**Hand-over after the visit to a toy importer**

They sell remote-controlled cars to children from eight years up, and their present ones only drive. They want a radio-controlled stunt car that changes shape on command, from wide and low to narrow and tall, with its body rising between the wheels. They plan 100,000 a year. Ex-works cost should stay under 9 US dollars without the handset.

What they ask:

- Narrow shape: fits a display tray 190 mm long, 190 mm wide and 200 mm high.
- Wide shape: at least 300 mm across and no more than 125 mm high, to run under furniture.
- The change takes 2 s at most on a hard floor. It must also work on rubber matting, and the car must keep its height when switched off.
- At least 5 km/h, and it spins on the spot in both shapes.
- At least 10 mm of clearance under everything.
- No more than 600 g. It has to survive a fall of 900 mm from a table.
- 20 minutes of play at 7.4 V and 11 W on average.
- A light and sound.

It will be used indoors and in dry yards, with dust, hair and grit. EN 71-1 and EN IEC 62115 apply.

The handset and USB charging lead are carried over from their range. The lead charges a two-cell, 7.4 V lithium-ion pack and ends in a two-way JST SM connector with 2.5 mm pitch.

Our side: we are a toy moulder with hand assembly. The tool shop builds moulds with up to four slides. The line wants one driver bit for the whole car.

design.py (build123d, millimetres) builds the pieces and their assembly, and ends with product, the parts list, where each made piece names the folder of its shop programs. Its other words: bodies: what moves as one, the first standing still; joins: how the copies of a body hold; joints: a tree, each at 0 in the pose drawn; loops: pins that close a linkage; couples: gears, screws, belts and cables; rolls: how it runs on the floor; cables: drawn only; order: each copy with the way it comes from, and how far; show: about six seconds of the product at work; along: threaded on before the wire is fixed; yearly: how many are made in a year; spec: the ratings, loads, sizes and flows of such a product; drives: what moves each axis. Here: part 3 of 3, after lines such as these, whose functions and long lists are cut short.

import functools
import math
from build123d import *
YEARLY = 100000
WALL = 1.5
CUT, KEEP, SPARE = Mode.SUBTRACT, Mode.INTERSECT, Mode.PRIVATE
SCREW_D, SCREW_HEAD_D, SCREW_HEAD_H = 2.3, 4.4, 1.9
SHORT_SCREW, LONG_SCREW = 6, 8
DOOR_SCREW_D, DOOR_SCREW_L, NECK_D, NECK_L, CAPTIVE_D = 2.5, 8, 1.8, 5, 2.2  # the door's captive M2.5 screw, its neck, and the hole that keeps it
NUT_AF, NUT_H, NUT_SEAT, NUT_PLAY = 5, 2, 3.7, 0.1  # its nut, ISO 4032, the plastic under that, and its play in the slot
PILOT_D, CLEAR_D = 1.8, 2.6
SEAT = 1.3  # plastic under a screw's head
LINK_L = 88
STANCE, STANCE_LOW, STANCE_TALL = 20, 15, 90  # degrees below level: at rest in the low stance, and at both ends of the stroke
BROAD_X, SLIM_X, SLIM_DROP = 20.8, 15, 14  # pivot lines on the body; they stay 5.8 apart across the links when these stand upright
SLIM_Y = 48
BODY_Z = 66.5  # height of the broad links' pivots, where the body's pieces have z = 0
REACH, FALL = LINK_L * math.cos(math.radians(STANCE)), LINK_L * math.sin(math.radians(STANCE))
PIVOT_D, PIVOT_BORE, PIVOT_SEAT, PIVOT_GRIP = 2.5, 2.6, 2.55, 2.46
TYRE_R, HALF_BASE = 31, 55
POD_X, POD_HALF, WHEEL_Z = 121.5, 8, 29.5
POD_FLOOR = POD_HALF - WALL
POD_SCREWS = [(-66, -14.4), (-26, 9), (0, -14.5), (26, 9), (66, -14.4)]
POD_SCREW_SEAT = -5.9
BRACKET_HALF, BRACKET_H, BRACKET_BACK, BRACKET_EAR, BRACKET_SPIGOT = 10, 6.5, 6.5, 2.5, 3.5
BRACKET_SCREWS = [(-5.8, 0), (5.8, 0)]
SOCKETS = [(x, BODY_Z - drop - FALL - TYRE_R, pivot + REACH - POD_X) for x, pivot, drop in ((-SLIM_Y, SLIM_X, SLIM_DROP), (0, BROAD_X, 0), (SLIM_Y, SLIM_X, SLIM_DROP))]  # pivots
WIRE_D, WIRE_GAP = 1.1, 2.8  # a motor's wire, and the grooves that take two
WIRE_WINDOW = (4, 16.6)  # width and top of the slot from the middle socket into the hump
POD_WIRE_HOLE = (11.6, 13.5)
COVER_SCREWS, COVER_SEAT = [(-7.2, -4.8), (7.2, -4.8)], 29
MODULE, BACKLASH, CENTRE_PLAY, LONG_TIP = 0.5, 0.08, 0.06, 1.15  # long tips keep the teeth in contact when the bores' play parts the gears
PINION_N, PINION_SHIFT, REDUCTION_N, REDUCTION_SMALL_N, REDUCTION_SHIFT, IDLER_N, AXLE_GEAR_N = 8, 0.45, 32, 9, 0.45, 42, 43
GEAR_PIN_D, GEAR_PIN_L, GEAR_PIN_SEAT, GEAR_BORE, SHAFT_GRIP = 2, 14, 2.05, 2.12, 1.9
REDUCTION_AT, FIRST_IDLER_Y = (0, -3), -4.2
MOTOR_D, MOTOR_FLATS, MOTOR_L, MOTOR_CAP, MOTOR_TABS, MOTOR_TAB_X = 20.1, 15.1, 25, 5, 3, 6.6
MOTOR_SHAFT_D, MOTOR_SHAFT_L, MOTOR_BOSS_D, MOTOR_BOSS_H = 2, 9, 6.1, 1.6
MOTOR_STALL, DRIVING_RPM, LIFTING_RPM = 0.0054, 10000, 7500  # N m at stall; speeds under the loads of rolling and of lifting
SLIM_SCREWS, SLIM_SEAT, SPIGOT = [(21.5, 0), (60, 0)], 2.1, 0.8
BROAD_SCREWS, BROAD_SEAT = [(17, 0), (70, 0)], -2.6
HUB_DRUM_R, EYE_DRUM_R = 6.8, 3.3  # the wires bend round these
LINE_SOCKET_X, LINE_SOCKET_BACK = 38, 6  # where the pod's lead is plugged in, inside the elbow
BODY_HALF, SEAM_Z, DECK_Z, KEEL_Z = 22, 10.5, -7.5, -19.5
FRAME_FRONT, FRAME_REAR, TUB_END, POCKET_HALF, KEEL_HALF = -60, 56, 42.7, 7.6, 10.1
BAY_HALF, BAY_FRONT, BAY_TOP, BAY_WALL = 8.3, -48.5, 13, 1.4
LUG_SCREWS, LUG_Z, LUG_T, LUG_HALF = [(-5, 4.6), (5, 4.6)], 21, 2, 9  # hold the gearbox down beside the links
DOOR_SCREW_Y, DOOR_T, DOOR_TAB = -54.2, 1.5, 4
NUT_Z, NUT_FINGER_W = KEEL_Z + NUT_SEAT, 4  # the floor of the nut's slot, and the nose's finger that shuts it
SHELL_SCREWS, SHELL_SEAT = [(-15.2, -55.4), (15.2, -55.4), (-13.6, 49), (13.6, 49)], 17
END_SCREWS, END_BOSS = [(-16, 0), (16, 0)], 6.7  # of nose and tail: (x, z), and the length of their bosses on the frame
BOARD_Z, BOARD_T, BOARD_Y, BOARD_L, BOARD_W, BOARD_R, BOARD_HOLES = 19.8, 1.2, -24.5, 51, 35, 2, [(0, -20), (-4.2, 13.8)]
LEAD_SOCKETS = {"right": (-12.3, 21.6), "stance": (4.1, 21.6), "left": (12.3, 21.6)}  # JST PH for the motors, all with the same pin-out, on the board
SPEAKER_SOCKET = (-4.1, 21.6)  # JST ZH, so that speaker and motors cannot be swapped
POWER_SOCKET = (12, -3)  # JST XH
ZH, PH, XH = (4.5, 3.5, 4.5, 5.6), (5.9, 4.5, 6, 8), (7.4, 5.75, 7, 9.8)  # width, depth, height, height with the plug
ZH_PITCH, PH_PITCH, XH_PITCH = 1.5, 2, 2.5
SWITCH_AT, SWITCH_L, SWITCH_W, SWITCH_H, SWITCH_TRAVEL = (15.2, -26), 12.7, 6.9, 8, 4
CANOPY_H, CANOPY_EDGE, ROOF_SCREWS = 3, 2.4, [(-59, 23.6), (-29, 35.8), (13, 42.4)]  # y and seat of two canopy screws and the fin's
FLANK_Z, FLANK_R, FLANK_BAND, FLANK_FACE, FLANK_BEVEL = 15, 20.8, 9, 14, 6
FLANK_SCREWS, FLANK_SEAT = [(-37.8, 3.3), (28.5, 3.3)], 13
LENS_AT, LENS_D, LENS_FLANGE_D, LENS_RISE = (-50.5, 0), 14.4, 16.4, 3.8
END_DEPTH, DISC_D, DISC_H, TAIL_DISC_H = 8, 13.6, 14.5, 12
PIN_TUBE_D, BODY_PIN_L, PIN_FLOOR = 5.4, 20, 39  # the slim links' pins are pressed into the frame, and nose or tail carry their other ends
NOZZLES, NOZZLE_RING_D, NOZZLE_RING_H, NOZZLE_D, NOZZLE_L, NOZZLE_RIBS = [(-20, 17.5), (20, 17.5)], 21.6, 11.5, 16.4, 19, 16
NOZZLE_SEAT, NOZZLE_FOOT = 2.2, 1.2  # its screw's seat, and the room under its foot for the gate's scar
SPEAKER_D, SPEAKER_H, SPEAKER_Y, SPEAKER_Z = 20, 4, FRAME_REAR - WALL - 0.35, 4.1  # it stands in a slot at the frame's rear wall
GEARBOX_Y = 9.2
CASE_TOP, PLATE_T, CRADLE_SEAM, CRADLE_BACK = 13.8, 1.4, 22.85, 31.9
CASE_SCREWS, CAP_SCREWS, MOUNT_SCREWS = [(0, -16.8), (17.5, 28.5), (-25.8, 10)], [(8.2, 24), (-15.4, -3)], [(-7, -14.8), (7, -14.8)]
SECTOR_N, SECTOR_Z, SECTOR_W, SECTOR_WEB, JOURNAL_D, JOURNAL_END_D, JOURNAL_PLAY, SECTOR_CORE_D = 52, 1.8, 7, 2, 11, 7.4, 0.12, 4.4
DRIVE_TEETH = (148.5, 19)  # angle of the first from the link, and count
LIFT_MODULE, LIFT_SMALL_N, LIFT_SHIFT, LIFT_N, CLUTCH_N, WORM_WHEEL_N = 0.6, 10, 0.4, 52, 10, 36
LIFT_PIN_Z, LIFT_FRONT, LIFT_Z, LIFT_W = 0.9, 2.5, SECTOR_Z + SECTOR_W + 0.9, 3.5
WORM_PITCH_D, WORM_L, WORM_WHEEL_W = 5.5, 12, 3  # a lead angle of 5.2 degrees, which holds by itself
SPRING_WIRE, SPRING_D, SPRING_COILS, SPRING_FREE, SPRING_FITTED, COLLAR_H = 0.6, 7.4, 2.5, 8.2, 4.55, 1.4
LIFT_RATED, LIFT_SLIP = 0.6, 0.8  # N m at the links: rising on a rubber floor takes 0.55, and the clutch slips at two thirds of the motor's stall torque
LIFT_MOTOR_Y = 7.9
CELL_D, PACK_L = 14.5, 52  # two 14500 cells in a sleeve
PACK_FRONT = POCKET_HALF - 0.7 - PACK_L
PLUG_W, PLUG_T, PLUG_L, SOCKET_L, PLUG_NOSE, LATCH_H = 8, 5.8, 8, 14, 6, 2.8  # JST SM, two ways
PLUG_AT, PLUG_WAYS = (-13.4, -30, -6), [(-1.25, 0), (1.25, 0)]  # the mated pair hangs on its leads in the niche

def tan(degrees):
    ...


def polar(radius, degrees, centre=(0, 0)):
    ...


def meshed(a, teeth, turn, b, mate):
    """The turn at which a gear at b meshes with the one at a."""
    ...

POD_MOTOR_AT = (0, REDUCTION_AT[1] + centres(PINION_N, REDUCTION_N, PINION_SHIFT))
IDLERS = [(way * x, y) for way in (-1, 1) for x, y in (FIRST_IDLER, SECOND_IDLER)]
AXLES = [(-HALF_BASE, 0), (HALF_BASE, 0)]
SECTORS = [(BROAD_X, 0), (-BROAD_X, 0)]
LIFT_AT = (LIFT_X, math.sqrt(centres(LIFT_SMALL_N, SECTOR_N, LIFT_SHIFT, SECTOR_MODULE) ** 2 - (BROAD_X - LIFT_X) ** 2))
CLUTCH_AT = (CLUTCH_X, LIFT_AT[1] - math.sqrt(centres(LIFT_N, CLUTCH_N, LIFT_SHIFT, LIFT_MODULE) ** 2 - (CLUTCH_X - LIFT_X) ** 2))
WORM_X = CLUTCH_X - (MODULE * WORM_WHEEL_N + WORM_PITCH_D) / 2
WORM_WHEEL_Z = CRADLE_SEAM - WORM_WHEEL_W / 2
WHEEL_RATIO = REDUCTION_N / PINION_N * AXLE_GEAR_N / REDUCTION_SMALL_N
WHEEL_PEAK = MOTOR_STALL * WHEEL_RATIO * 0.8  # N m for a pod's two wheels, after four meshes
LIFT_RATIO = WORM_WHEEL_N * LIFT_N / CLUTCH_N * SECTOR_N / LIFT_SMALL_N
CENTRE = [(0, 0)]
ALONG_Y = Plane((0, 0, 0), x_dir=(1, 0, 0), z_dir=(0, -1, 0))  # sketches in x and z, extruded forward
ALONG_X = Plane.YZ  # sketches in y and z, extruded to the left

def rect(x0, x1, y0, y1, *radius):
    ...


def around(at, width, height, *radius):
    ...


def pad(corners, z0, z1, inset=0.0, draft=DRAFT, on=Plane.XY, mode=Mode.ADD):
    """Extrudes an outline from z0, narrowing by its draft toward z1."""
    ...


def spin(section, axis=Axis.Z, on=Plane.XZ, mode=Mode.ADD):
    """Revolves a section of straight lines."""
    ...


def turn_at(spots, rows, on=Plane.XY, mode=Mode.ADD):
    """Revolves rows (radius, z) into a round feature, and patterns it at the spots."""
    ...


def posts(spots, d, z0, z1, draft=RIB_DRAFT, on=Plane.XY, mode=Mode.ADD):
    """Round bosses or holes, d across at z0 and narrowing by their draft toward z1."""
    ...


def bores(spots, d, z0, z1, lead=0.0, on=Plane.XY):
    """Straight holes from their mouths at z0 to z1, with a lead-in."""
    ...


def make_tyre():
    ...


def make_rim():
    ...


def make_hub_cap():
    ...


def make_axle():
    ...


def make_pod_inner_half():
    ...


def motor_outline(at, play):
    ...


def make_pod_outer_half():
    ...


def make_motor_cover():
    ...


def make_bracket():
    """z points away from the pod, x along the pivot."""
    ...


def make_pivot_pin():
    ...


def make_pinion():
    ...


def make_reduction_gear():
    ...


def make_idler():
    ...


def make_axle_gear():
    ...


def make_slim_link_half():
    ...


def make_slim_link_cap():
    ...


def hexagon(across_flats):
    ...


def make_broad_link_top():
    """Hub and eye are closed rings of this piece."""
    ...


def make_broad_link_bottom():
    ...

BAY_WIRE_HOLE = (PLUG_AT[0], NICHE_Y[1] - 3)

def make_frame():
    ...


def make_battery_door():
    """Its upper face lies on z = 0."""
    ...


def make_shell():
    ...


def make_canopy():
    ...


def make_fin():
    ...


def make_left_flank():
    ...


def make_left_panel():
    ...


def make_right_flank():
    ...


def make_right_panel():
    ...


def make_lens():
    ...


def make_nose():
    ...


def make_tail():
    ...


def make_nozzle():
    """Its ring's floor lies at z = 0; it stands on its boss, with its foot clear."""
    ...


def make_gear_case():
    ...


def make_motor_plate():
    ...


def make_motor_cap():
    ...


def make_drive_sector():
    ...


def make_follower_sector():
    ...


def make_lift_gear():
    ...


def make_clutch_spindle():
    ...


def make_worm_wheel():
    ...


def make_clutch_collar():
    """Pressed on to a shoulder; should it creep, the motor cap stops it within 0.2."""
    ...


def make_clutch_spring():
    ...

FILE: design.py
def make_worm():
    """One start, right-handed; its thread's groove crosses the x axis at z = 0."""
    lead, pitch = math.pi * MODULE, WORM_PITCH_D / 2
    root, beyond = pitch - 1.2 * MODULE, pitch + MODULE + 0.1
    half = lambda r: lead / 4 + BACKLASH / 8 + (r - pitch) * tan(20)
    section = Plane.XZ * Face(Wire.make_polygon([(root, -half(root)), (beyond, -half(beyond)), (beyond, half(beyond)), (root, half(root))]))
    groove = Solid.sweep(section, Wire([Edge.make_helix(lead, lead, pitch)]), is_frenet=True)
    with BuildPart() as worm:
        end, tip = WORM_L / 2, pitch + MODULE
        turn_at(CENTRE, [(root - 0.1, -end), (tip, 1.2 - end), (tip, end - 1.2), (root - 0.1, end)], Plane.XY.rotated((0, 0, 90)))
        for k in range(-5, 5):
            add(Pos(0, 0, k * lead) * groove, mode=CUT, clean=False)
        add(Solid.make_cylinder(SHAFT_GRIP / 2, WORM_L, Plane((0, 0, -WORM_L / 2))), mode=CUT, clean=False)
    return worm.part


# ---------------------------------------------------------------- board and bought pieces


def make_main_board():
    with BuildPart() as board:
        pad(around((0, 0), BOARD_W, BOARD_L, BOARD_R), 0, BOARD_T, draft=0)
        bores(BOARD_HOLES, CLEAR_D, 0, BOARD_T)
    return board.part


def make_motor():
    """Size 130. Its front lies on z = 0, and its flats face y."""
    with BuildPart() as motor:
        extrude(motor_outline((0, 0), 0), MOTOR_L - MOTOR_CAP, dir=(0, 0, -1))
        fillet(motor.faces().sort_by(Axis.Z)[-1].edges(), 0.9)
        extrude(Pos(0, 0, MOTOR_CAP - MOTOR_L) * motor_outline((0, 0), -0.5), MOTOR_CAP, dir=(0, 0, -1))
        posts(CENTRE, MOTOR_BOSS_D, 0, MOTOR_BOSS_H, 0)
        posts(CENTRE, MOTOR_BOSS_D, -MOTOR_L, -MOTOR_L - MOTOR_TABS / 2, 0)
        bores(CENTRE, MOTOR_SHAFT_D + 0.04, MOTOR_BOSS_H, -2.6)
        for way in (-1, 1):
            pad(around((way * MOTOR_TAB_X, 0), 0.4, 2), -MOTOR_L, -MOTOR_L - MOTOR_TABS, draft=0)
    return motor.part


def make_motor_shaft():
    with BuildPart() as shaft:
        posts(CENTRE, MOTOR_SHAFT_D, -2.5, MOTOR_SHAFT_L, 0)
        chamfer(shaft.edges().group_by(Axis.Z)[-1], 0.2)
    return shaft.part


def make_capacitor():
    """A ceramic disc that lies between a motor's tags."""
    with BuildPart() as capacitor:
        Cylinder(2, 1.6)
        fillet(capacitor.edges().filter_by(GeomType.CIRCLE), 0.5)
        posts(CENTRE, 0.5, 0.2 - MOTOR_TAB_X, MOTOR_TAB_X - 0.2, 0, ALONG_X)
    return capacitor.part


def make_screw(length):
    r, head = SCREW_D / 2, SCREW_HEAD_D / 2
    with BuildPart() as screw:
        spin([(0, -length), (0.25, -length), (r, 0.8 * SCREW_D - length), (r, 0), (head, 0), (head, 1.1), (1.45, SCREW_HEAD_H), (0, SCREW_HEAD_H)])
        cross_recess(SCREW_HEAD_H)
    return screw.part


def cross_recess(top):
    for size in ((2.3, 0.5), (0.5, 2.3)):
        pad(around((0, 0), *size), top, top - 1, draft=0, mode=CUT)


def make_door_screw():
    r, neck, head, top = DOOR_SCREW_D / 2, NECK_D / 2, 2.5, 2.1
    with BuildPart() as screw:
        spin([(0, -DOOR_SCREW_L), (r - 0.3, -DOOR_SCREW_L), (r, 0.3 - DOOR_SCREW_L), (r, -NECK_L), (neck, 0.3 - NECK_L), (neck, 0), (head, 0), (head, 0.9), (1.45, top), (0, top)])
        cross_recess(top)
    return screw.part


def make_door_nut():
    with BuildPart() as nut:
        pad(hexagon(NUT_AF), 0, NUT_H, draft=0)
        turn_at(CENTRE, [(NUT_AF / 2, 0), (NUT_AF * 0.6, 0.3), (NUT_AF * 0.6, NUT_H - 0.3), (NUT_AF / 2, NUT_H)], mode=KEEP)
        bores(CENTRE, DOOR_SCREW_D, 0, NUT_H)
    return nut.part


def make_dowel(d, length):
    with BuildPart() as dowel:
        posts(CENTRE, d, 0, length, 0)
        chamfer(dowel.edges().filter_by(GeomType.CIRCLE), d / 10)
    return dowel.part


def make_battery():
    """It stands on edge on z = 0, and lies along y."""
    with BuildPart() as pack:
        pad(around((0, CELL_D), CELL_D + 0.4, 2 * CELL_D, CELL_D / 2 - 0.1), -PACK_L / 2, PACK_L / 2, draft=0, on=ALONG_Y)
    return pack.part


def make_battery_plug():
    """Its rocking latch hooks over the socket's catch."""
    face = PLUG_T / 2
    with BuildPart() as plug:
        pad(around((0, 0), PLUG_W, PLUG_T, 0.6), 0, -PLUG_L, draft=0)
        pad(around((0, 0), PLUG_W - 2.1, PLUG_T - 2.1), 0, PLUG_NOSE, draft=0)
        latch = [(0, -2), (1.7, -2), (1.9, -7.5), (LATCH_H, -7.5), (2.2, 3.6), (1.2, 5), (0.2, 3.6), (0.2, 3.1), (1.2, 3.1), (1.2, -0.8), (0, -0.8)]
        pad([(face + y, z) for y, z in latch], -2, 2, draft=0, on=ALONG_X)
        bores(PLUG_WAYS, 1.5, -PLUG_L, -1)
    return plug.part


def make_battery_socket():
    face = PLUG_T / 2
    with BuildPart() as socket:
        pad(around((0, 0), PLUG_W, PLUG_T, 0.6), 0, SOCKET_L, draft=0)
        pad(around((0, 0), PLUG_W - 2.1, PLUG_T - 2.1), 0, PLUG_NOSE, draft=0, mode=CUT)
        pad([(face, 1), (face + 0.9, 3), (face, 3)], -1.5, 1.5, draft=0, on=ALONG_X)  # catch
        bores(PLUG_WAYS, 1.5, SOCKET_L, PLUG_NOSE + 1)
    return socket.part


def make_socket(size, back=0):
    """On a lead it has a back, for its crimps."""
    width, depth, height, _ = size
    with BuildPart() as socket:
        pad(around((0, 0), width, depth), -back, height, draft=0)
        pad(around((0, 0), width - 1.2, depth - 1.2), 1.8, height, draft=0, mode=CUT)
        pad(around((0, -depth / 2), 1.2, 2), 2.4, height, draft=0, mode=CUT)  # keyway
    return socket.part


def make_line_socket():
    return make_socket(PH, LINE_SOCKET_BACK)


def make_plug(size):
    width, depth, height, mated = size
    with BuildPart() as plug:
        pad(around((0, 0), width - 1.2, depth - 1.2), 1.8, height, draft=0)
        pad(around((0, 0), width - 0.1, depth), height, mated, draft=0)
        pad(rect(-0.5, 0.5, -depth / 2, 0), 2.6, height, draft=0)  # key
    return plug.part


def make_switch_body():
    """Its lever points to z and slides along x."""
    with BuildPart() as body:
        pad(around((0, 0), SWITCH_L - 0.4, SWITCH_W - 0.4), 0, 0.8, draft=0)
        pad(around((0, 0), SWITCH_L, SWITCH_W), 0.8, SWITCH_H, draft=0)
        pad(around((0, 0), SWITCH_TRAVEL + 4.2, 3.2), SWITCH_H, SWITCH_H - 1, draft=0, mode=CUT)
        for x in (-4.7, 0, 4.7):
            pad(around((x, 0), 1.2, 0.4), 0, -3.2, draft=0)
    return body.part


def make_switch_lever():
    with BuildPart() as lever:
        pad(around((-SWITCH_TRAVEL / 2, 0), 4, 3), SWITCH_H - 0.95, SWITCH_H + 4, draft=0)
    return lever.part


def make_speaker():
    """Its rim's front lies on z = 0."""
    r = SPEAKER_D / 2
    with BuildPart() as speaker:
        spin([(0, -SPEAKER_H), (5, -SPEAKER_H), (5, -2.5), (7.7, -2.5), (8.1, -1), (r, -1), (r, 0), (r - 1.6, 0), (r - 1.6, -0.3), (3.6, -1.1), (0, -0.3)])
        pad(around((0, 6.2), 3.8, 1.7), -2.5, -3.1, draft=0)  # solder pads
    return speaker.part


# ---------------------------------------------------------------- places

SIDES = {"left": 1, "right": -1}
ENDS = {"front": -1, "rear": 1}
FLIP = Rot(180, 0, 0)
BODY = Pos(0, 0, BODY_Z)
TURNED = {1: Location(), -1: Rot(0, 0, 180)}
POD = {s: TURNED[s] * Location(ALONG_X.offset(POD_X).shift_origin((POD_X, 0, TYRE_R))) for s in TURNED}
BROAD = {s: TURNED[s] * Pos(BROAD_X, 0, BODY_Z) * Rot(0, STANCE, 0) for s in TURNED}
SLIM = {(s, e): Location(Plane((s * SLIM_X, e * SLIM_Y, BODY_Z - SLIM_DROP), x_dir=(s * REACH, 0, -FALL), z_dir=(0, -e, 0))) for s in TURNED for e in (-1, 1)}
WHEEL = {(s, e): POD[s] * Pos(s * e * HALF_BASE, 0, WHEEL_Z) * Rot(0, 0, 112 if e < 0 else 77) for s, e in SLIM}
BRACKET = {(s, k): POD[s] * Pos(*SOCKETS[1 + s * k]) * FLIP for s in TURNED for k in (-1, 0, 1)}
POD_MOTOR = {s: POD[s] * Pos(*POD_MOTOR_AT, POD_HALF) * FLIP for s in TURNED}
GEARBOX = BODY * Location(Plane((0, GEARBOX_Y, 0), x_dir=(-1, 0, 0), z_dir=(0, 1, 0)))
LIFT_MOTOR = GEARBOX * Pos(WORM_X, LIFT_MOTOR_Y, CRADLE_SEAM) * Rot(90, 0, 0)
NOSE = BODY * Pos(0, FRAME_FRONT, 0) * Location(ALONG_Y)
TAIL = BODY * Pos(0, FRAME_REAR, 0) * TURNED[-1] * Location(ALONG_Y)
FLANK = {s: BODY * TURNED[s] * Pos(BODY_HALF, 0, FLANK_Z) * Location(ALONG_X) for s in TURNED}
BOARD = BODY * Pos(0, BOARD_Y, BOARD_Z)
SWITCH = BODY * Pos(*SWITCH_AT, KEEL_Z + WALL + SWITCH_H) * Rot(0, 0, 90) * FLIP
PLUG = BODY * Pos(*PLUG_AT)
SPEAKER = BODY * Pos(0, SPEAKER_Y, SPEAKER_Z) * TURNED[-1] * Location(ALONG_Y)
LINE = {s: BROAD[s] * Location(ALONG_X.offset(LINE_SOCKET_X)) for s in TURNED}


def pod_turns():
    """Idlers, then axle gears, each turned into mesh with the one before it."""
    idlers, axles = [], []
    for first, second, axle in ((*IDLERS[:2], AXLES[0]), (*IDLERS[2:], AXLES[1])):
        idlers.append(meshed(REDUCTION_AT, REDUCTION_SMALL_N, 0, first, IDLER_N))
        idlers.append(meshed(first, IDLER_N, idlers[-1], second, IDLER_N))
        axles.append(meshed(second, IDLER_N, idlers[-1], axle, AXLE_GEAR_N))
    return idlers, axles


IDLER_TURNS, AXLE_TURNS = pod_turns()
PINION_TURN = meshed(REDUCTION_AT, REDUCTION_N, 0, POD_MOTOR_AT, PINION_N)
LIFT_TURN = meshed(SECTORS[0], SECTOR_N, DRIVE_TEETH[0] - STANCE, LIFT_AT, LIFT_SMALL_N)
CLUTCH_TURN = meshed(LIFT_AT, LIFT_N, LIFT_TURN, CLUTCH_AT, CLUTCH_N)
CLUTCH = GEARBOX * Pos(*CLUTCH_AT) * Rot(0, 0, CLUTCH_TURN)
WORM_Z = MOTOR_BOSS_H + 0.4 + WORM_L / 2
WORM_TURN = -360 * (LIFT_MOTOR_Y - WORM_Z - CLUTCH_AT[1]) / (math.pi * MODULE) - (CLUTCH_TURN - 180) * WORM_WHEEL_N


def spots(place, points, z, down=False):
    """Places on a plane of a piece; down turns them over."""
    return [place * Pos(x, y, z) * (FLIP if down else Location()) for x, y in points]


LONG_SCREWS = {
    **{f"{n} pod": spots(POD[s], POD_SCREWS, POD_SCREW_SEAT, True) for n, s in SIDES.items()},
    **{f"{n} cover": spots(POD[s], COVER_SCREWS, COVER_SEAT, True) for n, s in SIDES.items()},
    "case": spots(GEARBOX, CASE_SCREWS, CASE_TOP + PLATE_T),
    "cap": spots(GEARBOX, CAP_SCREWS, CRADLE_SEAM + SEAT),
    "mount": spots(GEARBOX, MOUNT_SCREWS, TUB_END - 0.05 - GEARBOX_Y),
    "shell": spots(BODY, SHELL_SCREWS, SHELL_SEAT - SEAT, True),
    "nose": spots(NOSE, END_SCREWS, END_DEPTH),
    "tail": spots(TAIL, END_SCREWS, END_DEPTH),
    "nozzles": spots(TAIL, NOZZLES, NOZZLE_SEAT, True),
    **{f"{n} panel": spots(FLANK[s], [(s * x, y) for x, y in FLANK_SCREWS], FLANK_SEAT) for n, s in SIDES.items()},
    "lug": spots(BODY, LUG_SCREWS, LUG_Z + LUG_T),
}

SHORT_SCREWS = {
    **{f"{n} brackets": [p for k in (-1, 0, 1) for p in spots(BRACKET[s, k], BRACKET_SCREWS, -BRACKET_BACK - BRACKET_SPIGOT - WALL, True)] for n, s in SIDES.items()},
    **{f"{n} broad link": spots(BROAD[s], BROAD_SCREWS, BROAD_SEAT, True) for n, s in SIDES.items()},
    **{f"{m} {n} link": spots(SLIM[s, e], SLIM_SCREWS, SLIM_SEAT) for n, s in SIDES.items() for m, e in ENDS.items()},
    "board": spots(BOARD, BOARD_HOLES, BOARD_T),
    "roof": [BODY * Pos(0, y, z - SEAT) * FLIP for y, z in ROOF_SCREWS],
}

if __name__ == "__main__":
    tyre, rim, hub_cap, axle, axle_gear, idler = make_tyre(), make_rim(), make_hub_cap(), make_axle(), make_axle_gear(), make_idler()
    inner, outer, cover, bracket, pivot_pin = make_pod_inner_half(), make_pod_outer_half(), make_motor_cover(), make_bracket(), make_pivot_pin()
    pinion, reduction, motor, shaft, capacitor = make_pinion(), make_reduction_gear(), make_motor(), make_motor_shaft(), make_capacitor()
    slim_link, slim_cap, broad_top, broad_bottom = make_slim_link_half(), make_slim_link_cap(), make_broad_link_top(), make_broad_link_bottom()
    lens, nozzle, gear_pin, body_pin = make_lens(), make_nozzle(), make_dowel(GEAR_PIN_D, GEAR_PIN_L), make_dowel(PIVOT_D, BODY_PIN_L)
    long_screw, short_screw, lead_socket, lead_plug = make_screw(LONG_SCREW), make_screw(SHORT_SCREW), make_socket(PH), make_plug(PH)
    line_socket, motors = make_line_socket(), [*POD_MOTOR.values(), LIFT_MOTOR]
    assembly = Compound(children=[
        BODY * make_frame(),  # Frame-1
        BODY * make_shell(),  # Shell-1
        BODY * make_canopy(),  # Canopy-1
        BODY * make_fin(),  # Fin-1
        FLANK[1] * make_left_flank(),  # Left flank-1
        FLANK[-1] * make_right_flank(),  # Right flank-1
        FLANK[1] * make_left_panel(),  # Left panel-1
        FLANK[-1] * make_right_panel(),  # Right panel-1
        *[FLANK[s] * Pos(s * LENS_AT[0], LENS_AT[1], FLANK_FACE) * lens for s in FLANK],  # Lens
        NOSE * make_nose(),  # Nose-1
        TAIL * make_tail(),  # Tail-1
        *[place * nozzle for place in spots(TAIL, NOZZLES, WALL)],  # Nozzle
        BODY * Pos(0, 0, KEEL_Z) * make_battery_door(),  # Battery door-1
        BODY * Pos(0, DOOR_SCREW_Y, KEEL_Z - DOOR_T) * FLIP * make_door_screw(),  # Door screw-1
        BODY * Pos(0, DOOR_SCREW_Y, NUT_Z) * Rot(0, 0, 30) * make_door_nut(),  # Door nut-1
        BODY * Pos(0, PACK_FRONT + PACK_L / 2, KEEL_Z + 3) * make_battery(),  # Battery-1
        PLUG * make_battery_plug(),  # Battery plug-1
        PLUG * make_battery_socket(),  # Battery socket-1
        SWITCH * make_switch_body(),  # Switch body-1
        SWITCH * make_switch_lever(),  # Switch lever-1
        BOARD * make_main_board(),  # Main board-1
        *[place * lead_socket for place in spots(BOARD, LEAD_SOCKETS.values(), BOARD_T)],  # Lead socket
        *[place * lead_plug for place in [*spots(BOARD, LEAD_SOCKETS.values(), BOARD_T), *LINE.values()]],  # Lead plug
        *[place * line_socket for place in LINE.values()],  # Line socket
        BOARD * Pos(*SPEAKER_SOCKET, BOARD_T) * make_socket(ZH),  # Speaker socket-1
        BOARD * Pos(*SPEAKER_SOCKET, BOARD_T) * make_plug(ZH),  # Speaker plug-1
        BOARD * Pos(*POWER_SOCKET, BOARD_T) * make_socket(XH),  # Power socket-1
        BOARD * Pos(*POWER_SOCKET, BOARD_T) * make_plug(XH),  # Power plug-1
        SPEAKER * make_speaker(),  # Speaker-1
        GEARBOX * make_gear_case(),  # Gear case-1
        GEARBOX * make_motor_plate(),  # Motor plate-1
        GEARBOX * make_motor_cap(),  # Motor cap-1
        GEARBOX * Pos(*SECTORS[0]) * Rot(0, 0, -STANCE) * make_drive_sector(),  # Drive sector-1
        GEARBOX * Pos(*SECTORS[1]) * Rot(0, 0, 180 + STANCE) * make_follower_sector(),  # Follower sector-1
        GEARBOX * Pos(*LIFT_AT) * Rot(0, 0, LIFT_TURN) * make_lift_gear(),  # Lift gear-1
        CLUTCH * make_clutch_spindle(),  # Clutch spindle-1
        CLUTCH * make_worm_wheel(),  # Worm wheel-1
        CLUTCH * Pos(0, 0, WORM_WHEEL_Z + WORM_WHEEL_W) * make_clutch_spring(),  # Clutch spring-1
        CLUTCH * Pos(0, 0, WORM_WHEEL_Z + WORM_WHEEL_W + SPRING_FITTED) * make_clutch_collar(),  # Clutch collar-1
        LIFT_MOTOR * Pos(0, 0, WORM_Z) * Rot(0, 0, WORM_TURN) * make_worm(),  # Worm-1
        *[place * motor for place in motors],  # Motor
        *[place * shaft for place in motors],  # Motor shaft
        *[place * Pos(0, 0, 0.5 - MOTOR_L - MOTOR_TABS) * capacitor for place in motors],  # Capacitor
        *[place * broad_top for place in BROAD.values()],  # Broad link top
        *[place * broad_bottom for place in BROAD.values()],  # Broad link bottom
        *[place * slim_link for place in SLIM.values()],  # Slim link half
        *[place * slim_cap for place in SLIM.values()],  # Slim link cap
        *[place * Pos(0, 0, SLIM_Y - PIN_FLOOR - BODY_PIN_L) * body_pin for place in SLIM.values()],  # Body pin
        *[place * inner for place in POD.values()],  # Pod inner half
        *[place * outer for place in POD.values()],  # Pod outer half
        *[place * cover for place in POD.values()],  # Motor cover
        *[place * bracket for place in BRACKET.values()],  # Bracket
        *[place * Rot(0, -90 * s, 0) * Pos(0, 0, BRACKET_HALF - 0.05) * pivot_pin for (s, k), place in BRACKET.items()],  # Pivot pin
        *[place * Pos(*POD_MOTOR_AT) * Rot(0, 0, PINION_TURN) * pinion for place in POD.values()],  # Pinion
        *[place * Pos(*REDUCTION_AT) * reduction for place in POD.values()],  # Reduction gear
        *[place * Pos(*at) * Rot(0, 0, turn) * idler for place in POD.values() for at, turn in zip(IDLERS, IDLER_TURNS)],  # Idler
        *[pin * gear_pin for place in POD.values() for pin in spots(place, [REDUCTION_AT, *IDLERS], -GEAR_PIN_L / 2)],  # Gear pin
        GEARBOX * Pos(*LIFT_AT, LIFT_PIN_Z) * gear_pin,  # Gear pin-11
        *[POD[s] * Pos(s * e * HALF_BASE, 0) * Rot(0, 0, AXLE_TURNS[s * e > 0]) * axle_gear for s, e in WHEEL],  # Axle gear
        *[place * Pos(0, 0, -WHEEL_Z - POD_FLOOR - 0.3) * axle for place in WHEEL.values()],  # Axle
        *[place * rim for place in WHEEL.values()],  # Rim
        *[place * hub_cap for place in WHEEL.values()],  # Hub cap
        *[place * tyre for place in WHEEL.values()],  # Tyre
        *[place * long_screw for places in LONG_SCREWS.values() for place in places],  # Long screw
        *[place * short_screw for places in SHORT_SCREWS.values() for place in places],  # Short screw
    ])


# ---------------------------------------------------------------- product

BLUE, WHITE, BLACK, NATURAL = "#2a72c4 plastic", "#f1f1f6 plastic", "#1b1b1d plastic", "#ece8dc plastic"
MADE = {
    "ABS": {BLACK: ["Frame", "Nose", "Tail", "Battery door", "Gear case", "Motor plate", "Motor cap", "Bracket"],
            WHITE: ["Shell", "Left panel", "Right panel", "Pod inner half", "Pod outer half", "Rim"],
            BLUE: ["Fin", "Left flank", "Right flank", "Broad link top", "Broad link bottom", "Slim link half", "Slim link cap", "Motor cover", "Hub cap"],
            "#c4c4c6 plastic": ["Nozzle"], "chrome": ["Lens"]},
    "PC": {"#c4161f plastic": ["Canopy"]},
    "TPE": {"black rubber": ["Tyre"]},
    "acetal (POM)": {NATURAL: ["Drive sector", "Follower sector", "Clutch spindle", "Clutch collar", "Worm", "Pinion", "Idler"]},
    "PA6": {NATURAL: ["Lift gear", "Worm wheel", "Reduction gear", "Axle gear"]},
    "steel C45": {"nickel": ["Axle"]},
    "cold-heading steel C10C": {"nickel": ["Pivot pin"]},
    "spring steel": {"steel": ["Clutch spring"]},
    "FR4": {"green": ["Main board"]},
}
MOTOR = "small brushed DC motor 130, 7.4 V, 11000 rpm, 1 A at stall, knurled shaft"
SLIDE_SWITCH = "slide switch SPDT 3 A, 12.7 x 6.9, 4 mm travel, lever 4"
CONNECTOR = "wire-to-wire connector JST SM, 2 ways, 3 A"
BOUGHT = {
    "Motor": {"bought": MOTOR, "material": "steel", "finish": "zinc steel", "grams": 16.6},
    "Motor shaft": {"bought": MOTOR, "material": "steel", "finish": "steel", "grams": 0.27},
    "Capacitor": {"bought": "ceramic suppression capacitor 100 nF 50 V", "material": "ceramic", "finish": "#c8782a plastic", "grams": 0.1},
    "Battery": {"bought": "lithium-ion battery pack 2S 14500, 7.4 V 0.65 Ah, 3 A, with protection board and thermistor", "material": "steel", "finish": "#2b56c8 plastic", "grams": 38},
    "Battery plug": {"bought": CONNECTOR, "material": "PA6", "finish": "black plastic", "grams": 0.5},
    "Battery socket": {"bought": CONNECTOR, "material": "PA6", "finish": "black plastic", "grams": 0.6},
    "Lead socket": {"bought": "connector JST PH, 2 ways, 2 A", "material": "PA6", "finish": "white plastic", "grams": 0.1},
    "Lead plug": {"bought": "connector JST PH, 2 ways, 2 A", "material": "PA6", "finish": "white plastic", "grams": 0.1},
    "Line socket": {"bought": "connector JST PH, 2 ways, 2 A", "material": "PA6", "finish": "white plastic", "grams": 0.2},
    "Speaker socket": {"bought": "connector JST ZH, 2 ways, 1 A", "material": "PA6", "finish": "white plastic", "grams": 0.06},
    "Speaker plug": {"bought": "connector JST ZH, 2 ways, 1 A", "material": "PA6", "finish": "white plastic", "grams": 0.04},
    "Power socket": {"bought": "connector JST XH, 2 ways, 3 A", "material": "PA6", "finish": "white plastic", "grams": 0.2},
    "Power plug": {"bought": "connector JST XH, 2 ways, 3 A", "material": "PA6", "finish": "white plastic", "grams": 0.2},
    "Switch body": {"bought": SLIDE_SWITCH, "material": "zinc steel", "finish": "zinc steel", "grams": 1.5},
    "Switch lever": {"bought": SLIDE_SWITCH, "material": "pom", "finish": "black plastic", "grams": 0.1},
    "Speaker": {"bought": "mylar toy speaker, 20 across, 32 ohm 0.25 W", "material": "zinc steel", "finish": "zinc steel", "grams": 2.5},
    "Gear pin": {"bought": f"ISO2338 {GEAR_PIN_D}x{GEAR_PIN_L}"},
    "Body pin": {"bought": f"ISO2338 {PIVOT_D}x{BODY_PIN_L}"},
    "Long screw": {"bought": f"TAPPING {SCREW_D}x{LONG_SCREW}"},
    "Short screw": {"bought": f"TAPPING {SCREW_D}x{SHORT_SCREW}"},
    "Door screw": {"bought": f"captive pan head screw M{DOOR_SCREW_D} x {DOOR_SCREW_L}", "material": "steel", "finish": "zinc steel", "grams": 0.45,
                   "threads": [{"male": True, "d": DOOR_SCREW_D, "pitch": 0.45, "from": [0, 0, -NECK_L], "to": [0, 0, -DOOR_SCREW_L]}]},
    "Door nut": {"bought": f"ISO4032 M{DOOR_SCREW_D}"},
}
PIECES = {name: {"folder": name.lower().replace(" ", "_"), "material": material, "finish": finish} for material, kinds in MADE.items() for finish, names in kinds.items() for name in names} | BOUGHT

ACROSS, REARWARD, FORWARD, UP, DOWN = [1, 0, 0], [0, 1, 0], [0, -1, 0], [0, 0, 1], [0, 0, -1]


def at(place, *point):
    return [round(v, 3) for v in (place * Pos(*point)).position]


def toward(place, *way):
    return [round(v, 4) for v in (place * Pos(*way)).position - place.position]


def named(piece, *numbers):
    return [f"{piece}-{n}" for n in numbers]


def screws(group):
    """The names of the screws of one fastening."""
    piece, table = ("Long screw", LONG_SCREWS) if group in LONG_SCREWS else ("Short screw", SHORT_SCREWS)
    before = sum(len(table[g]) for g in list(table)[: list(table).index(group)])
    return named(piece, *range(before + 1, before + len(table[group]) + 1))


def put(copies, way=None, travel=30):
    return {"put": [copies] if isinstance(copies, str) else copies} | ({"from": way, "travel": travel} if way else {})


def drive_in(group):
    return put(screws(group), toward((LONG_SCREWS | SHORT_SCREWS)[group][0], 0, 0, 1), 40)


def hinge(name, on, moves, point, axis, **more):
    return {"name": name, "type": "hinge", "on": on, "moves": moves, "at": point, "axis": axis, **more}


def couple(follows, drive, ratio, follower, driver):
    return {"follows": follows, "drive": drive, "ratio": ratio, "between": [follower, driver]}


def lead(*points, d=WIRE_D, colour="red"):
    return {"d": d, "finish": f"{colour} plastic", "through": [list(p) for p in points]}


def from_socket(spot, pole, size=PH, pitch=PH_PITCH):
    """Where a wire leaves its plug on the board, and the top of its bow."""
    x, y, top = spot[0] + pole * pitch / 2, spot[1], BOARD_T + size[3]
    return ("body", at(BOARD, x, y, top), UP), ("body", at(BOARD, x, y + 3.8, top + 4.2), REARWARD)


BOARD_SOCKETS, BOARD_PLUGS = ([*named(f"Lead {half}", 1, 2, 3), f"Speaker {half}-1", f"Power {half}-1"] for half in ("socket", "plug"))
STROKE = [STANCE_LOW - STANCE, STANCE_TALL - STANCE]
bodies = {
    "right pod": [],
    "body": [
        *[f"{piece}-1" for piece in ("Frame", "Shell", "Canopy", "Fin", "Left flank", "Right flank", "Left panel", "Right panel", "Nose", "Tail", "Battery door", "Door screw", "Door nut", "Battery", "Battery plug",
                                     "Battery socket", "Switch body", "Main board", "Power socket", "Power plug", "Speaker socket", "Speaker plug", "Speaker", "Gear case", "Motor plate", "Motor cap")],
        *named("Lens", 1, 2), *named("Nozzle", 1, 2), *named("Lead socket", 1, 2, 3), *named("Lead plug", 1, 2, 3), *named("Body pin", 1, 2, 3, 4), "Motor-3", "Capacitor-3", "Gear pin-11",
        *[c for group in ("case", "cap", "mount", "shell", "nose", "tail", "nozzles", "left panel", "right panel", "lug", "board", "roof") for c in screws(group)]],
    "lift gear": ["Lift gear-1"],
    "clutch": ["Clutch spindle-1", "Worm wheel-1", "Clutch spring-1", "Clutch collar-1"],
    "stance rotor": ["Motor shaft-3", "Worm-1"],
    "switch lever": ["Switch lever-1"],
}
joints = [  # all are plain bores; they and the gears get a grease that plastics bear
    hinge("right pod", "right pod", "right broad link", at(BROAD[-1], LINK_L, 0, 0), REARWARD),
    hinge("stance", "right broad link", "body", at(BROAD[-1], 0, 0, 0), REARWARD, range=STROKE),
    hinge("left stance", "body", "left broad link", at(BROAD[1], 0, 0, 0), REARWARD),
    hinge("left pod", "left broad link", "left pod", at(BROAD[1], LINK_L, 0, 0), REARWARD),
    hinge("lift gear", "body", "lift gear", at(GEARBOX, *LIFT_AT, LIFT_Z), REARWARD),
    hinge("clutch", "body", "clutch", at(CLUTCH, 0, 0, CRADLE_SEAM), REARWARD),
    hinge("stance rotor", "body", "stance rotor", at(LIFT_MOTOR, 0, 0, 0), UP),
    {"name": "power switch", "type": "slide", "on": "body", "moves": "switch lever", "at": at(SWITCH, 0, 0, SWITCH_H), "axis": toward(SWITCH, 1, 0, 0), "range": [0, SWITCH_TRAVEL]},
]
couples = [
    couple("left stance", "stance", 1, "Follower sector-1", "Drive sector-1"),
    couple("lift gear", "stance", SECTOR_N / LIFT_SMALL_N, "Lift gear-1", "Drive sector-1"),
    couple("clutch", "lift gear", -LIFT_N / CLUTCH_N, "Clutch spindle-1", "Lift gear-1"),
    couple("stance rotor", "clutch", WORM_WHEEL_N, "Worm-1", "Worm wheel-1"),
]
joins = [
    ["Worm-1", "Motor shaft-3", "press"], ["Clutch collar-1", "Clutch spindle-1", "press"], ["Speaker-1", "Frame-1", "glue"], ["Switch body-1", "Frame-1", "glue"],
    ["Battery plug-1", "Battery socket-1", "snap"], *[[pin, "Frame-1", "press"] for pin in named("Body pin", 1, 2, 3, 4)],
    *[[f"Capacitor-{k}", f"Motor-{k}", "solder"] for k in (1, 2, 3)],
    *[[socket, "Main board-1", "solder"] for socket in BOARD_SOCKETS],
]
drives = [{"joint": "stance", "by": ["Motor-3", "Motor shaft-3"], "rated": LIFT_RATED, "peak": LIFT_SLIP, "speed": round(6 * LIFTING_RPM / LIFT_RATIO)}]  # rated for strokes of 1.6 s; the clutch sets the peak
loops, wheels, side_groups, legs, cables = [], [], [], [], []

for k, (side, s) in enumerate(SIDES.items(), 1):
    pod, arm, outward, inward, swing = f"{side} pod", f"{side} broad link", [s, 0, 0], [-s, 0, 0], [0, s, 0]
    brackets, pins = named("Bracket", *range(3 * k - 2, 3 * k + 1)), named("Pivot pin", *range(3 * k - 2, 3 * k + 1))
    gear_pins, idlers = named("Gear pin", *range(5 * k - 4, 5 * k + 1)), named("Idler", *range(4 * k - 3, 4 * k + 1))
    inner, outer, cover, motor, shaft, pinion, reduction = (f"{p}-{k}" for p in ("Pod inner half", "Pod outer half", "Motor cover", "Motor", "Motor shaft", "Pinion", "Reduction gear"))
    sector_copy = "Drive sector-1" if s < 0 else "Follower sector-1"
    bodies[arm] = [f"Broad link top-{k}", f"Broad link bottom-{k}", sector_copy, f"Line socket-{k}", f"Lead plug-{3 + k}", *screws(arm)]
    bodies[pod] = [inner, outer, cover, motor, f"Capacitor-{k}", *brackets, *pins, *gear_pins, *screws(pod), *screws(f"{side} cover"), *screws(f"{side} brackets")]
    bodies |= {f"{side} rotor": [shaft, pinion], f"{side} reduction": [reduction]}
    joints += [
        hinge(f"{side} rotor", pod, f"{side} rotor", at(POD[s], *POD_MOTOR_AT, POD_HALF), ACROSS),
        hinge(f"{side} reduction", pod, f"{side} reduction", at(POD[s], *REDUCTION_AT, 0), ACROSS),
    ]
    joins += [[pinion, shaft, "press"], [f"Broad link top-{k}", sector_copy, "press"], *[[p, b, "press"] for p, b in zip(pins, brackets)]]
    for end, e in ENDS.items():
        n, row, corner = 2 * k - (e < 0), 2 * (s * e > 0), f"{end} {side}"
        link, wheel, first, second = (f"{corner} {what}" for what in ("link", "wheel", "first idler", "second idler"))
        gear, axle, rim, tyre, cap = (f"{p}-{n}" for p in ("Axle gear", "Axle", "Rim", "Tyre", "Hub cap"))
        bodies |= {link: [f"Slim link half-{n}", f"Slim link cap-{n}", *screws(link)], wheel: [gear, axle, rim, tyre, cap], first: [idlers[row]], second: [idlers[row + 1]]}
        joints += [
            hinge(link, "body", link, at(SLIM[s, e], 0, 0, 0), swing),
            hinge(wheel, pod, wheel, at(WHEEL[s, e], 0, 0, 0), ACROSS),
            hinge(first, pod, first, at(POD[s], *IDLERS[row], 0), ACROSS),
            hinge(second, pod, second, at(POD[s], *IDLERS[row + 1], 0), ACROSS),
        ]
        loops.append({"between": [link, pod], "at": at(SLIM[s, e], LINK_L, 0, 0), "axis": swing})
        train = [(wheel, gear, AXLE_GEAR_N), (second, idlers[row + 1], IDLER_N), (first, idlers[row], IDLER_N), (f"{side} reduction", reduction, REDUCTION_SMALL_N)][::-e]
        couples += [couple(b[0], a[0], -a[2] / b[2], b[1], a[1]) for a, b in zip(train, train[1:])]
        joins += [[gear, axle, "press"], [rim, axle, "press"], [tyre, rim, "press"], [cap, rim, "snap"]]
        wheels.append([wheel, tyre])
        side_groups += [
            {"group": f"{corner} axle", "steps": [put(gear), put(axle, outward)]},
            {"group": wheel, "steps": [put(rim), put(tyre, outward, 40), put(cap, outward, 15)]},
            {"group": link, "steps": [put(f"Slim link half-{n}"), put(f"Slim link cap-{n}", [0, -e, 0], 15), drive_in(link)]},
        ]
    couples.append(couple(f"{side} rotor", f"{side} reduction", -REDUCTION_N / PINION_N, pinion, reduction))
    drives.append({"joint": f"front {side} wheel", "by": [motor, shaft], "rated": round(WHEEL_PEAK / 4, 3), "peak": round(WHEEL_PEAK, 3), "speed": round(6 * DRIVING_RPM / WHEEL_RATIO)})
    side_groups += [
        {"group": f"{side} motor side", "steps": [put(outer), put([motor, shaft], outward), put(f"Capacitor-{k}", outward, 10), put(pinion, inward, 15), put(cover, outward, 40), drive_in(f"{side} cover")]},
        {"group": pod, "steps": [
            put(inner), put(brackets, inward, 20), drive_in(f"{side} brackets"), put(gear_pins, outward, 20), *[put(f"@{end} {side} axle", outward, 20) for end in ENDS],
            put(idlers[1::2], outward, 20), put(idlers[::2], outward, 20), put(reduction, outward, 20), put(f"@{side} motor side", outward, 40), drive_in(pod),
            *[put(f"@{end} {side} wheel", outward, 30) for end in ENDS]]},  # the pod's lead comes with its plug; it is laid in before the middle bracket, and soldered before the cover
        {"group": f"{side} connector", "steps": [put(f"Line socket-{k}"), put(f"Lead plug-{3 + k}", toward(BROAD[s], 1, 0, 0), 10)]},
    ]
    under = toward(BROAD[s], 0, 0, -1)
    legs += [put(f"@{pod}", outward, 20), put(pins[1], FORWARD, 22), put(f"@{side} connector", under, 15), put(f"Broad link bottom-{k}", under, 15), drive_in(arm)]
    for end, e in ENDS.items():
        legs += [put(f"@{end} {side} link", DOWN), put(pins[1 + e], FORWARD, 22), put(f"Body pin-{2 * k - (e < 0)}", [0, e, 0])]
    (_, pivot_y, pivot_z), (hole_x, hole_y), tag_z = SOCKETS[1], POD_WIRE_HOLE, POD_HALF + MOTOR_L + 2
    hub_r, eye_r, wall_z, window_y = HUB_DRUM_R + WIRE_D * 0.6, EYE_DRUM_R + WIRE_D * 0.55, -POD_HALF - 0.9, WIRE_WINDOW[1] - 1.3
    for pole, colour in ((1, "blue"), (-1, "black")):
        in_link = lambda *rows: [(arm, at(BROAD[s], x, pole * y, z)) for x, y, z in rows]
        on_hub = [polar(hub_r, angle) for angle in (210, 240, 270, 300)]
        cables.append(lead(  # from the board, with slack over the hub, round its drum, to the socket in the elbow
            *from_socket(LEAD_SOCKETS[side], pole), ("body", at(BODY, s * 12.6 + pole, 5.2, 27), DOWN), ("body", at(BODY, s * 14.4 + pole * 0.7, 3 + pole * s * 0.7, 16)), ("body", at(BODY, s * 12.4, pole * s * 0.65, 6)),
            *in_link(*[(x, 0.65, z) for x, z in on_hub], (8, 0.8, -3), (12, 2.8, 0), (17, 3.5, 1.2), (23, 2.6, 0.6)), (arm, at(LINE[s], pole, 0, -LINE_SOCKET_BACK), toward(LINE[s], 0, 0, 1)), colour=colour))
        to_tag = [(10.6, 12.6, tag_z - 2.6), (MOTOR_TAB_X + 0.8, POD_MOTOR_AT[1] + 1.4, tag_z)] if pole > 0 else [(6, 13.4, tag_z + 0.6), (-2.5, 12.8, tag_z + 0.8), (-MOTOR_TAB_X, POD_MOTOR_AT[1] + 1.1, tag_z)]
        cables.append(lead(  # a bow in the link gives the 5 mm that the eye's drum winds up; the bends behind the bracket hold the wire
            (arm, at(LINE[s], pole, 0, PH[3]), toward(LINE[s], 0, 0, 1)), *in_link((51, 2.2, -1), (56, 6.6, -2.2), (61, 3, 1.6), (66, 5.2, 2), (71, 4.6, 0.8), (77, 1.6, -1.2), (83, 0.65, -2.8)),
            (arm, at(BROAD[s], LINK_L, pole * 0.65, -eye_r), toward(BROAD[s], 1, 0, 0)),
            *[(pod, at(POD[s], pole * 0.65, pivot_y - eye_r, z), outward) for z in (pivot_z, pivot_z + 5.6)], *[(pod, at(POD[s], pole * 0.65, y, wall_z), UP) for y in (pivot_y - eye_r + 3.5, window_y - 3.5)],
            (pod, at(POD[s], pole * 0.65, window_y, wall_z + 3.5), outward), (pod, at(POD[s], 6 + pole * 0.5, 14.6 - pole * 0.6, 0.5)),
            *[(pod, at(POD[s], hole_x + pole * 0.45, hole_y - pole * 0.45, z), outward) for z in (6, 27)],
            *[(pod, at(POD[s], *p)) for p in to_tag], colour="black"))

# Supply. The pack gives 7.4 V, 3 A at most, through the battery plug, the switch in the plus lead and the power plug to the board's resettable fuse.
#   7.4 V: a bridge of transistors for each motor (left, right, stance), whose inputs run it, brake it or let it coast and cannot short the pack. The controller coasts for 20 us at every change
#     and brakes before it reverses, so no motor takes more than its 1 A of stall. Each motor has a resettable fuse of 0.35 A, which opens within seconds of a stall,
#     and two fine-stranded wires of 26 AWG from a lead plug. A pod's wires part at a line socket in its broad link.
#   7.4 V, 0.05 A: the speaker, switched by Q1, by the speaker plug, whose smaller series fits no motor's socket.
#   3.3 V, 0.25 A, from U1: controller U2, radio U3 with its wire aerial, and two lamps on the board.
#   There are no encoders or brakes; the switch cuts all drives, and the controller stops them when the signal or the pack fails.
for pole, colour in ((1, "red"), (-1, "black")):
    to_board = [("body", at(BODY, 19, SWITCH_AT[1] + 10 + pole, 24), UP), ("body", at(BOARD, 16 + pole * 0.4, POWER_SOCKET[1] + 6, BOARD_T + XH[3] + 3)),
                ("body", at(BOARD, POWER_SOCKET[0] + pole * XH_PITCH / 2, POWER_SOCKET[1], BOARD_T + XH[3]), DOWN)]
    plug_x, hole_y = PLUG_AT[0] + pole * 1.25, BAY_WIRE_HOLE[1]
    from_bay = [  # 75 mm lie folded in the niche, so that the socket comes 40 mm out of the bay; a knot over the hole takes the pull
        *[("body", at(PLUG, pole * 1.25, 0, z), UP) for z in (PLUG_NOSE + 1, SOCKET_L)], ("body", at(BODY, plug_x, PLUG_AT[1] + 4.2, BAY_TOP - 1), REARWARD), *[("body", at(BODY, plug_x, PLUG_AT[1] + 8.4, z), DOWN) for z in (7.5, -12.5)],
        ("body", at(BODY, plug_x, hole_y - 4.3, -17), REARWARD), *[("body", at(BODY, BAY_WIRE_HOLE[0] + pole * 0.7, hole_y, z), UP) for z in (-12.5, BAY_TOP + 1)],
        ("body", at(BODY, -10 + pole * 0.6, hole_y - 4 + pole * 0.6, BAY_TOP + 5)), ("body", at(BODY, 4, -20 + pole * 0.8, BAY_TOP + 4))]
    switch_pin = lambda x: ("body", at(SWITCH, x, 0, -3.2))
    cables += [
        lead(("body", at(BODY, pole * 2, PACK_FRONT, 5), FORWARD),  # the pack's lead lies along its lower corner, and draws the connector out with it
             *[("body", at(BODY, x + pole * 0.6, y, z - pole * 0.6)) for x, y, z in ((pole, -46.9, 0), (-1, -46.9, -11), (-5.8, -44, -16), (-6, -37, -16.2), (-9.6, -32.5, -17))],
             *[("body", at(PLUG, pole * 1.25, 0, z), UP) for z in (-PLUG_L, -1)], colour=colour),
        *([lead(*from_bay, ("body", at(BODY, 13, -24, 11)), (*switch_pin(0), DOWN), d=1.3), lead(switch_pin(4.7), ("body", at(BODY, 18, SWITCH_AT[1] + 10, 10)), *to_board, d=1.3)] if pole > 0 else
          [lead(*from_bay, ("body", at(BODY, 15, -19, 16.5)), *to_board, d=1.3, colour=colour)]),
        lead(*from_socket(LEAD_SOCKETS["stance"], pole)[:1], ("body", at(BODY, 4.6 + 1.5 * pole, 4, 36.4)), ("body", at(GEARBOX, WORM_X - pole * 4, 36.8, 14)),
             ("body", at(GEARBOX, WORM_X - pole * MOTOR_TAB_X, LIFT_MOTOR_Y + MOTOR_L + 2.6, CRADLE_SEAM - 1.1)), colour=colour),
        lead(*from_socket(SPEAKER_SOCKET, pole, ZH, ZH_PITCH)[:1], *[("body", at(BODY, x + pole * 0.6, y, z)) for x, y, z in ((-5, 4, 35.8), (-7, 22, 36), (-7, 39, 30), (-2, 45.5, 19))],
             ("body", at(SPEAKER, -pole, 6.2, -3.1)), d=0.8, colour=colour),
    ]
AERIAL_AT = (-14.6, -22.6)  # on the board; a quarter-wave wire with a free end
cables.append(lead(("body", at(BOARD, *AERIAL_AT, BOARD_T), UP), ("body", at(BOARD, AERIAL_AT[0], AERIAL_AT[1] + 6, 8)), ("body", at(BOARD, AERIAL_AT[0] - 2, AERIAL_AT[1] + 28, 14)), d=0.8, colour="white"))

order = [
    *side_groups,
    {"group": "clutch", "steps": [put("Clutch spindle-1"), *[put(c, REARWARD, 15) for c in ("Worm wheel-1", "Clutch spring-1", "Clutch collar-1")]]},
    {"group": "stance motor", "steps": [put(["Motor-3", "Motor shaft-3"]), put("Worm-1", DOWN, 15), put("Capacitor-3", UP, 10)]},
    {"group": "gearbox", "steps": [
        put("Gear case-1"), *[put(c, REARWARD) for c in ("Gear pin-11", "Follower sector-1", "Drive sector-1", "Lift gear-1", "Motor plate-1")], drive_in("case"),
        *[put(c, REARWARD) for c in ("@clutch", "@stance motor", "Motor cap-1")], drive_in("cap"), put(named("Broad link top", 1, 2), FORWARD, 20)]},  # the body's leads are then laid round the hubs
    {"group": "board", "steps": [put("Main board-1"), put(BOARD_SOCKETS, UP, 10)]},
    {"group": "shell", "steps": [put("Shell-1"), put(["Canopy-1", "Fin-1"], UP, 15), drive_in("roof")]},
    {"group": "tail", "steps": [put("Tail-1"), put(named("Nozzle", 1, 2), REARWARD, 15), drive_in("nozzles")]},
    put("Frame-1"), put("Speaker-1", UP, 25), put("@gearbox", UP, 60), drive_in("lug"), drive_in("mount"), put("Battery socket-1", DOWN),
    put(["Switch body-1", "Switch lever-1"], UP, 50), put("@board", UP), drive_in("board"),
    put(BOARD_PLUGS, UP, 10), put("@shell", UP, 40), drive_in("shell"),
    *legs,  # each pod and each link is pinned before the next is fetched
    put("Door nut-1", FORWARD, 20), put("Nose-1", FORWARD), drive_in("nose"), put("@tail", REARWARD), drive_in("tail"),
    *[step for k, (side, s) in enumerate(SIDES.items(), 1) for step in (
        put(f"{side.capitalize()} flank-1", [s, 0, 0], 16), put(f"Lens-{k}", [s, 0, 0], 10), put(f"{side.capitalize()} panel-1", [s, 0, 0], 16), drive_in(f"{side} panel"))],
    put("Battery plug-1", DOWN), put("Battery-1", DOWN, 35), {"put": ["Battery door-1"], "path": [[0, -1.6, 0], [0, 0, -15]]}, put("Door screw-1", DOWN),
]

product = {
    "name": "Radio-controlled transforming stunt car (toy)",
    "yearly": YEARLY,
    "pieces": PIECES,
    "bodies": bodies,
    "joins": joins,
    "joints": joints,
    "loops": loops,
    "couples": couples,
    "drives": drives,
    "rolls": {"along": FORWARD, "wheels": wheels},
    "cables": cables,
    "order": order,
    "show": [
        {"move": {"roll": 200}, "seconds": 1.2},
        {"move": {"stance": STROKE[1], "roll": 320}, "seconds": 1.6},
        {"light": True, "seconds": 0.6},
        {"move": {"roll": 100}, "seconds": 1.2},
        {"move": {"stance": STROKE[0], "roll": 0}, "seconds": 1.6},
        {"move": {"stance": 0}, "seconds": 0.2},  # the step back from the stops
    ],
    "spec": {"size": [None, 172, None], "grams": 500, "volts": 7.4, "watts": 11, "run_hours": 0.33, "use": "toy", "drop_mm": 900},
}
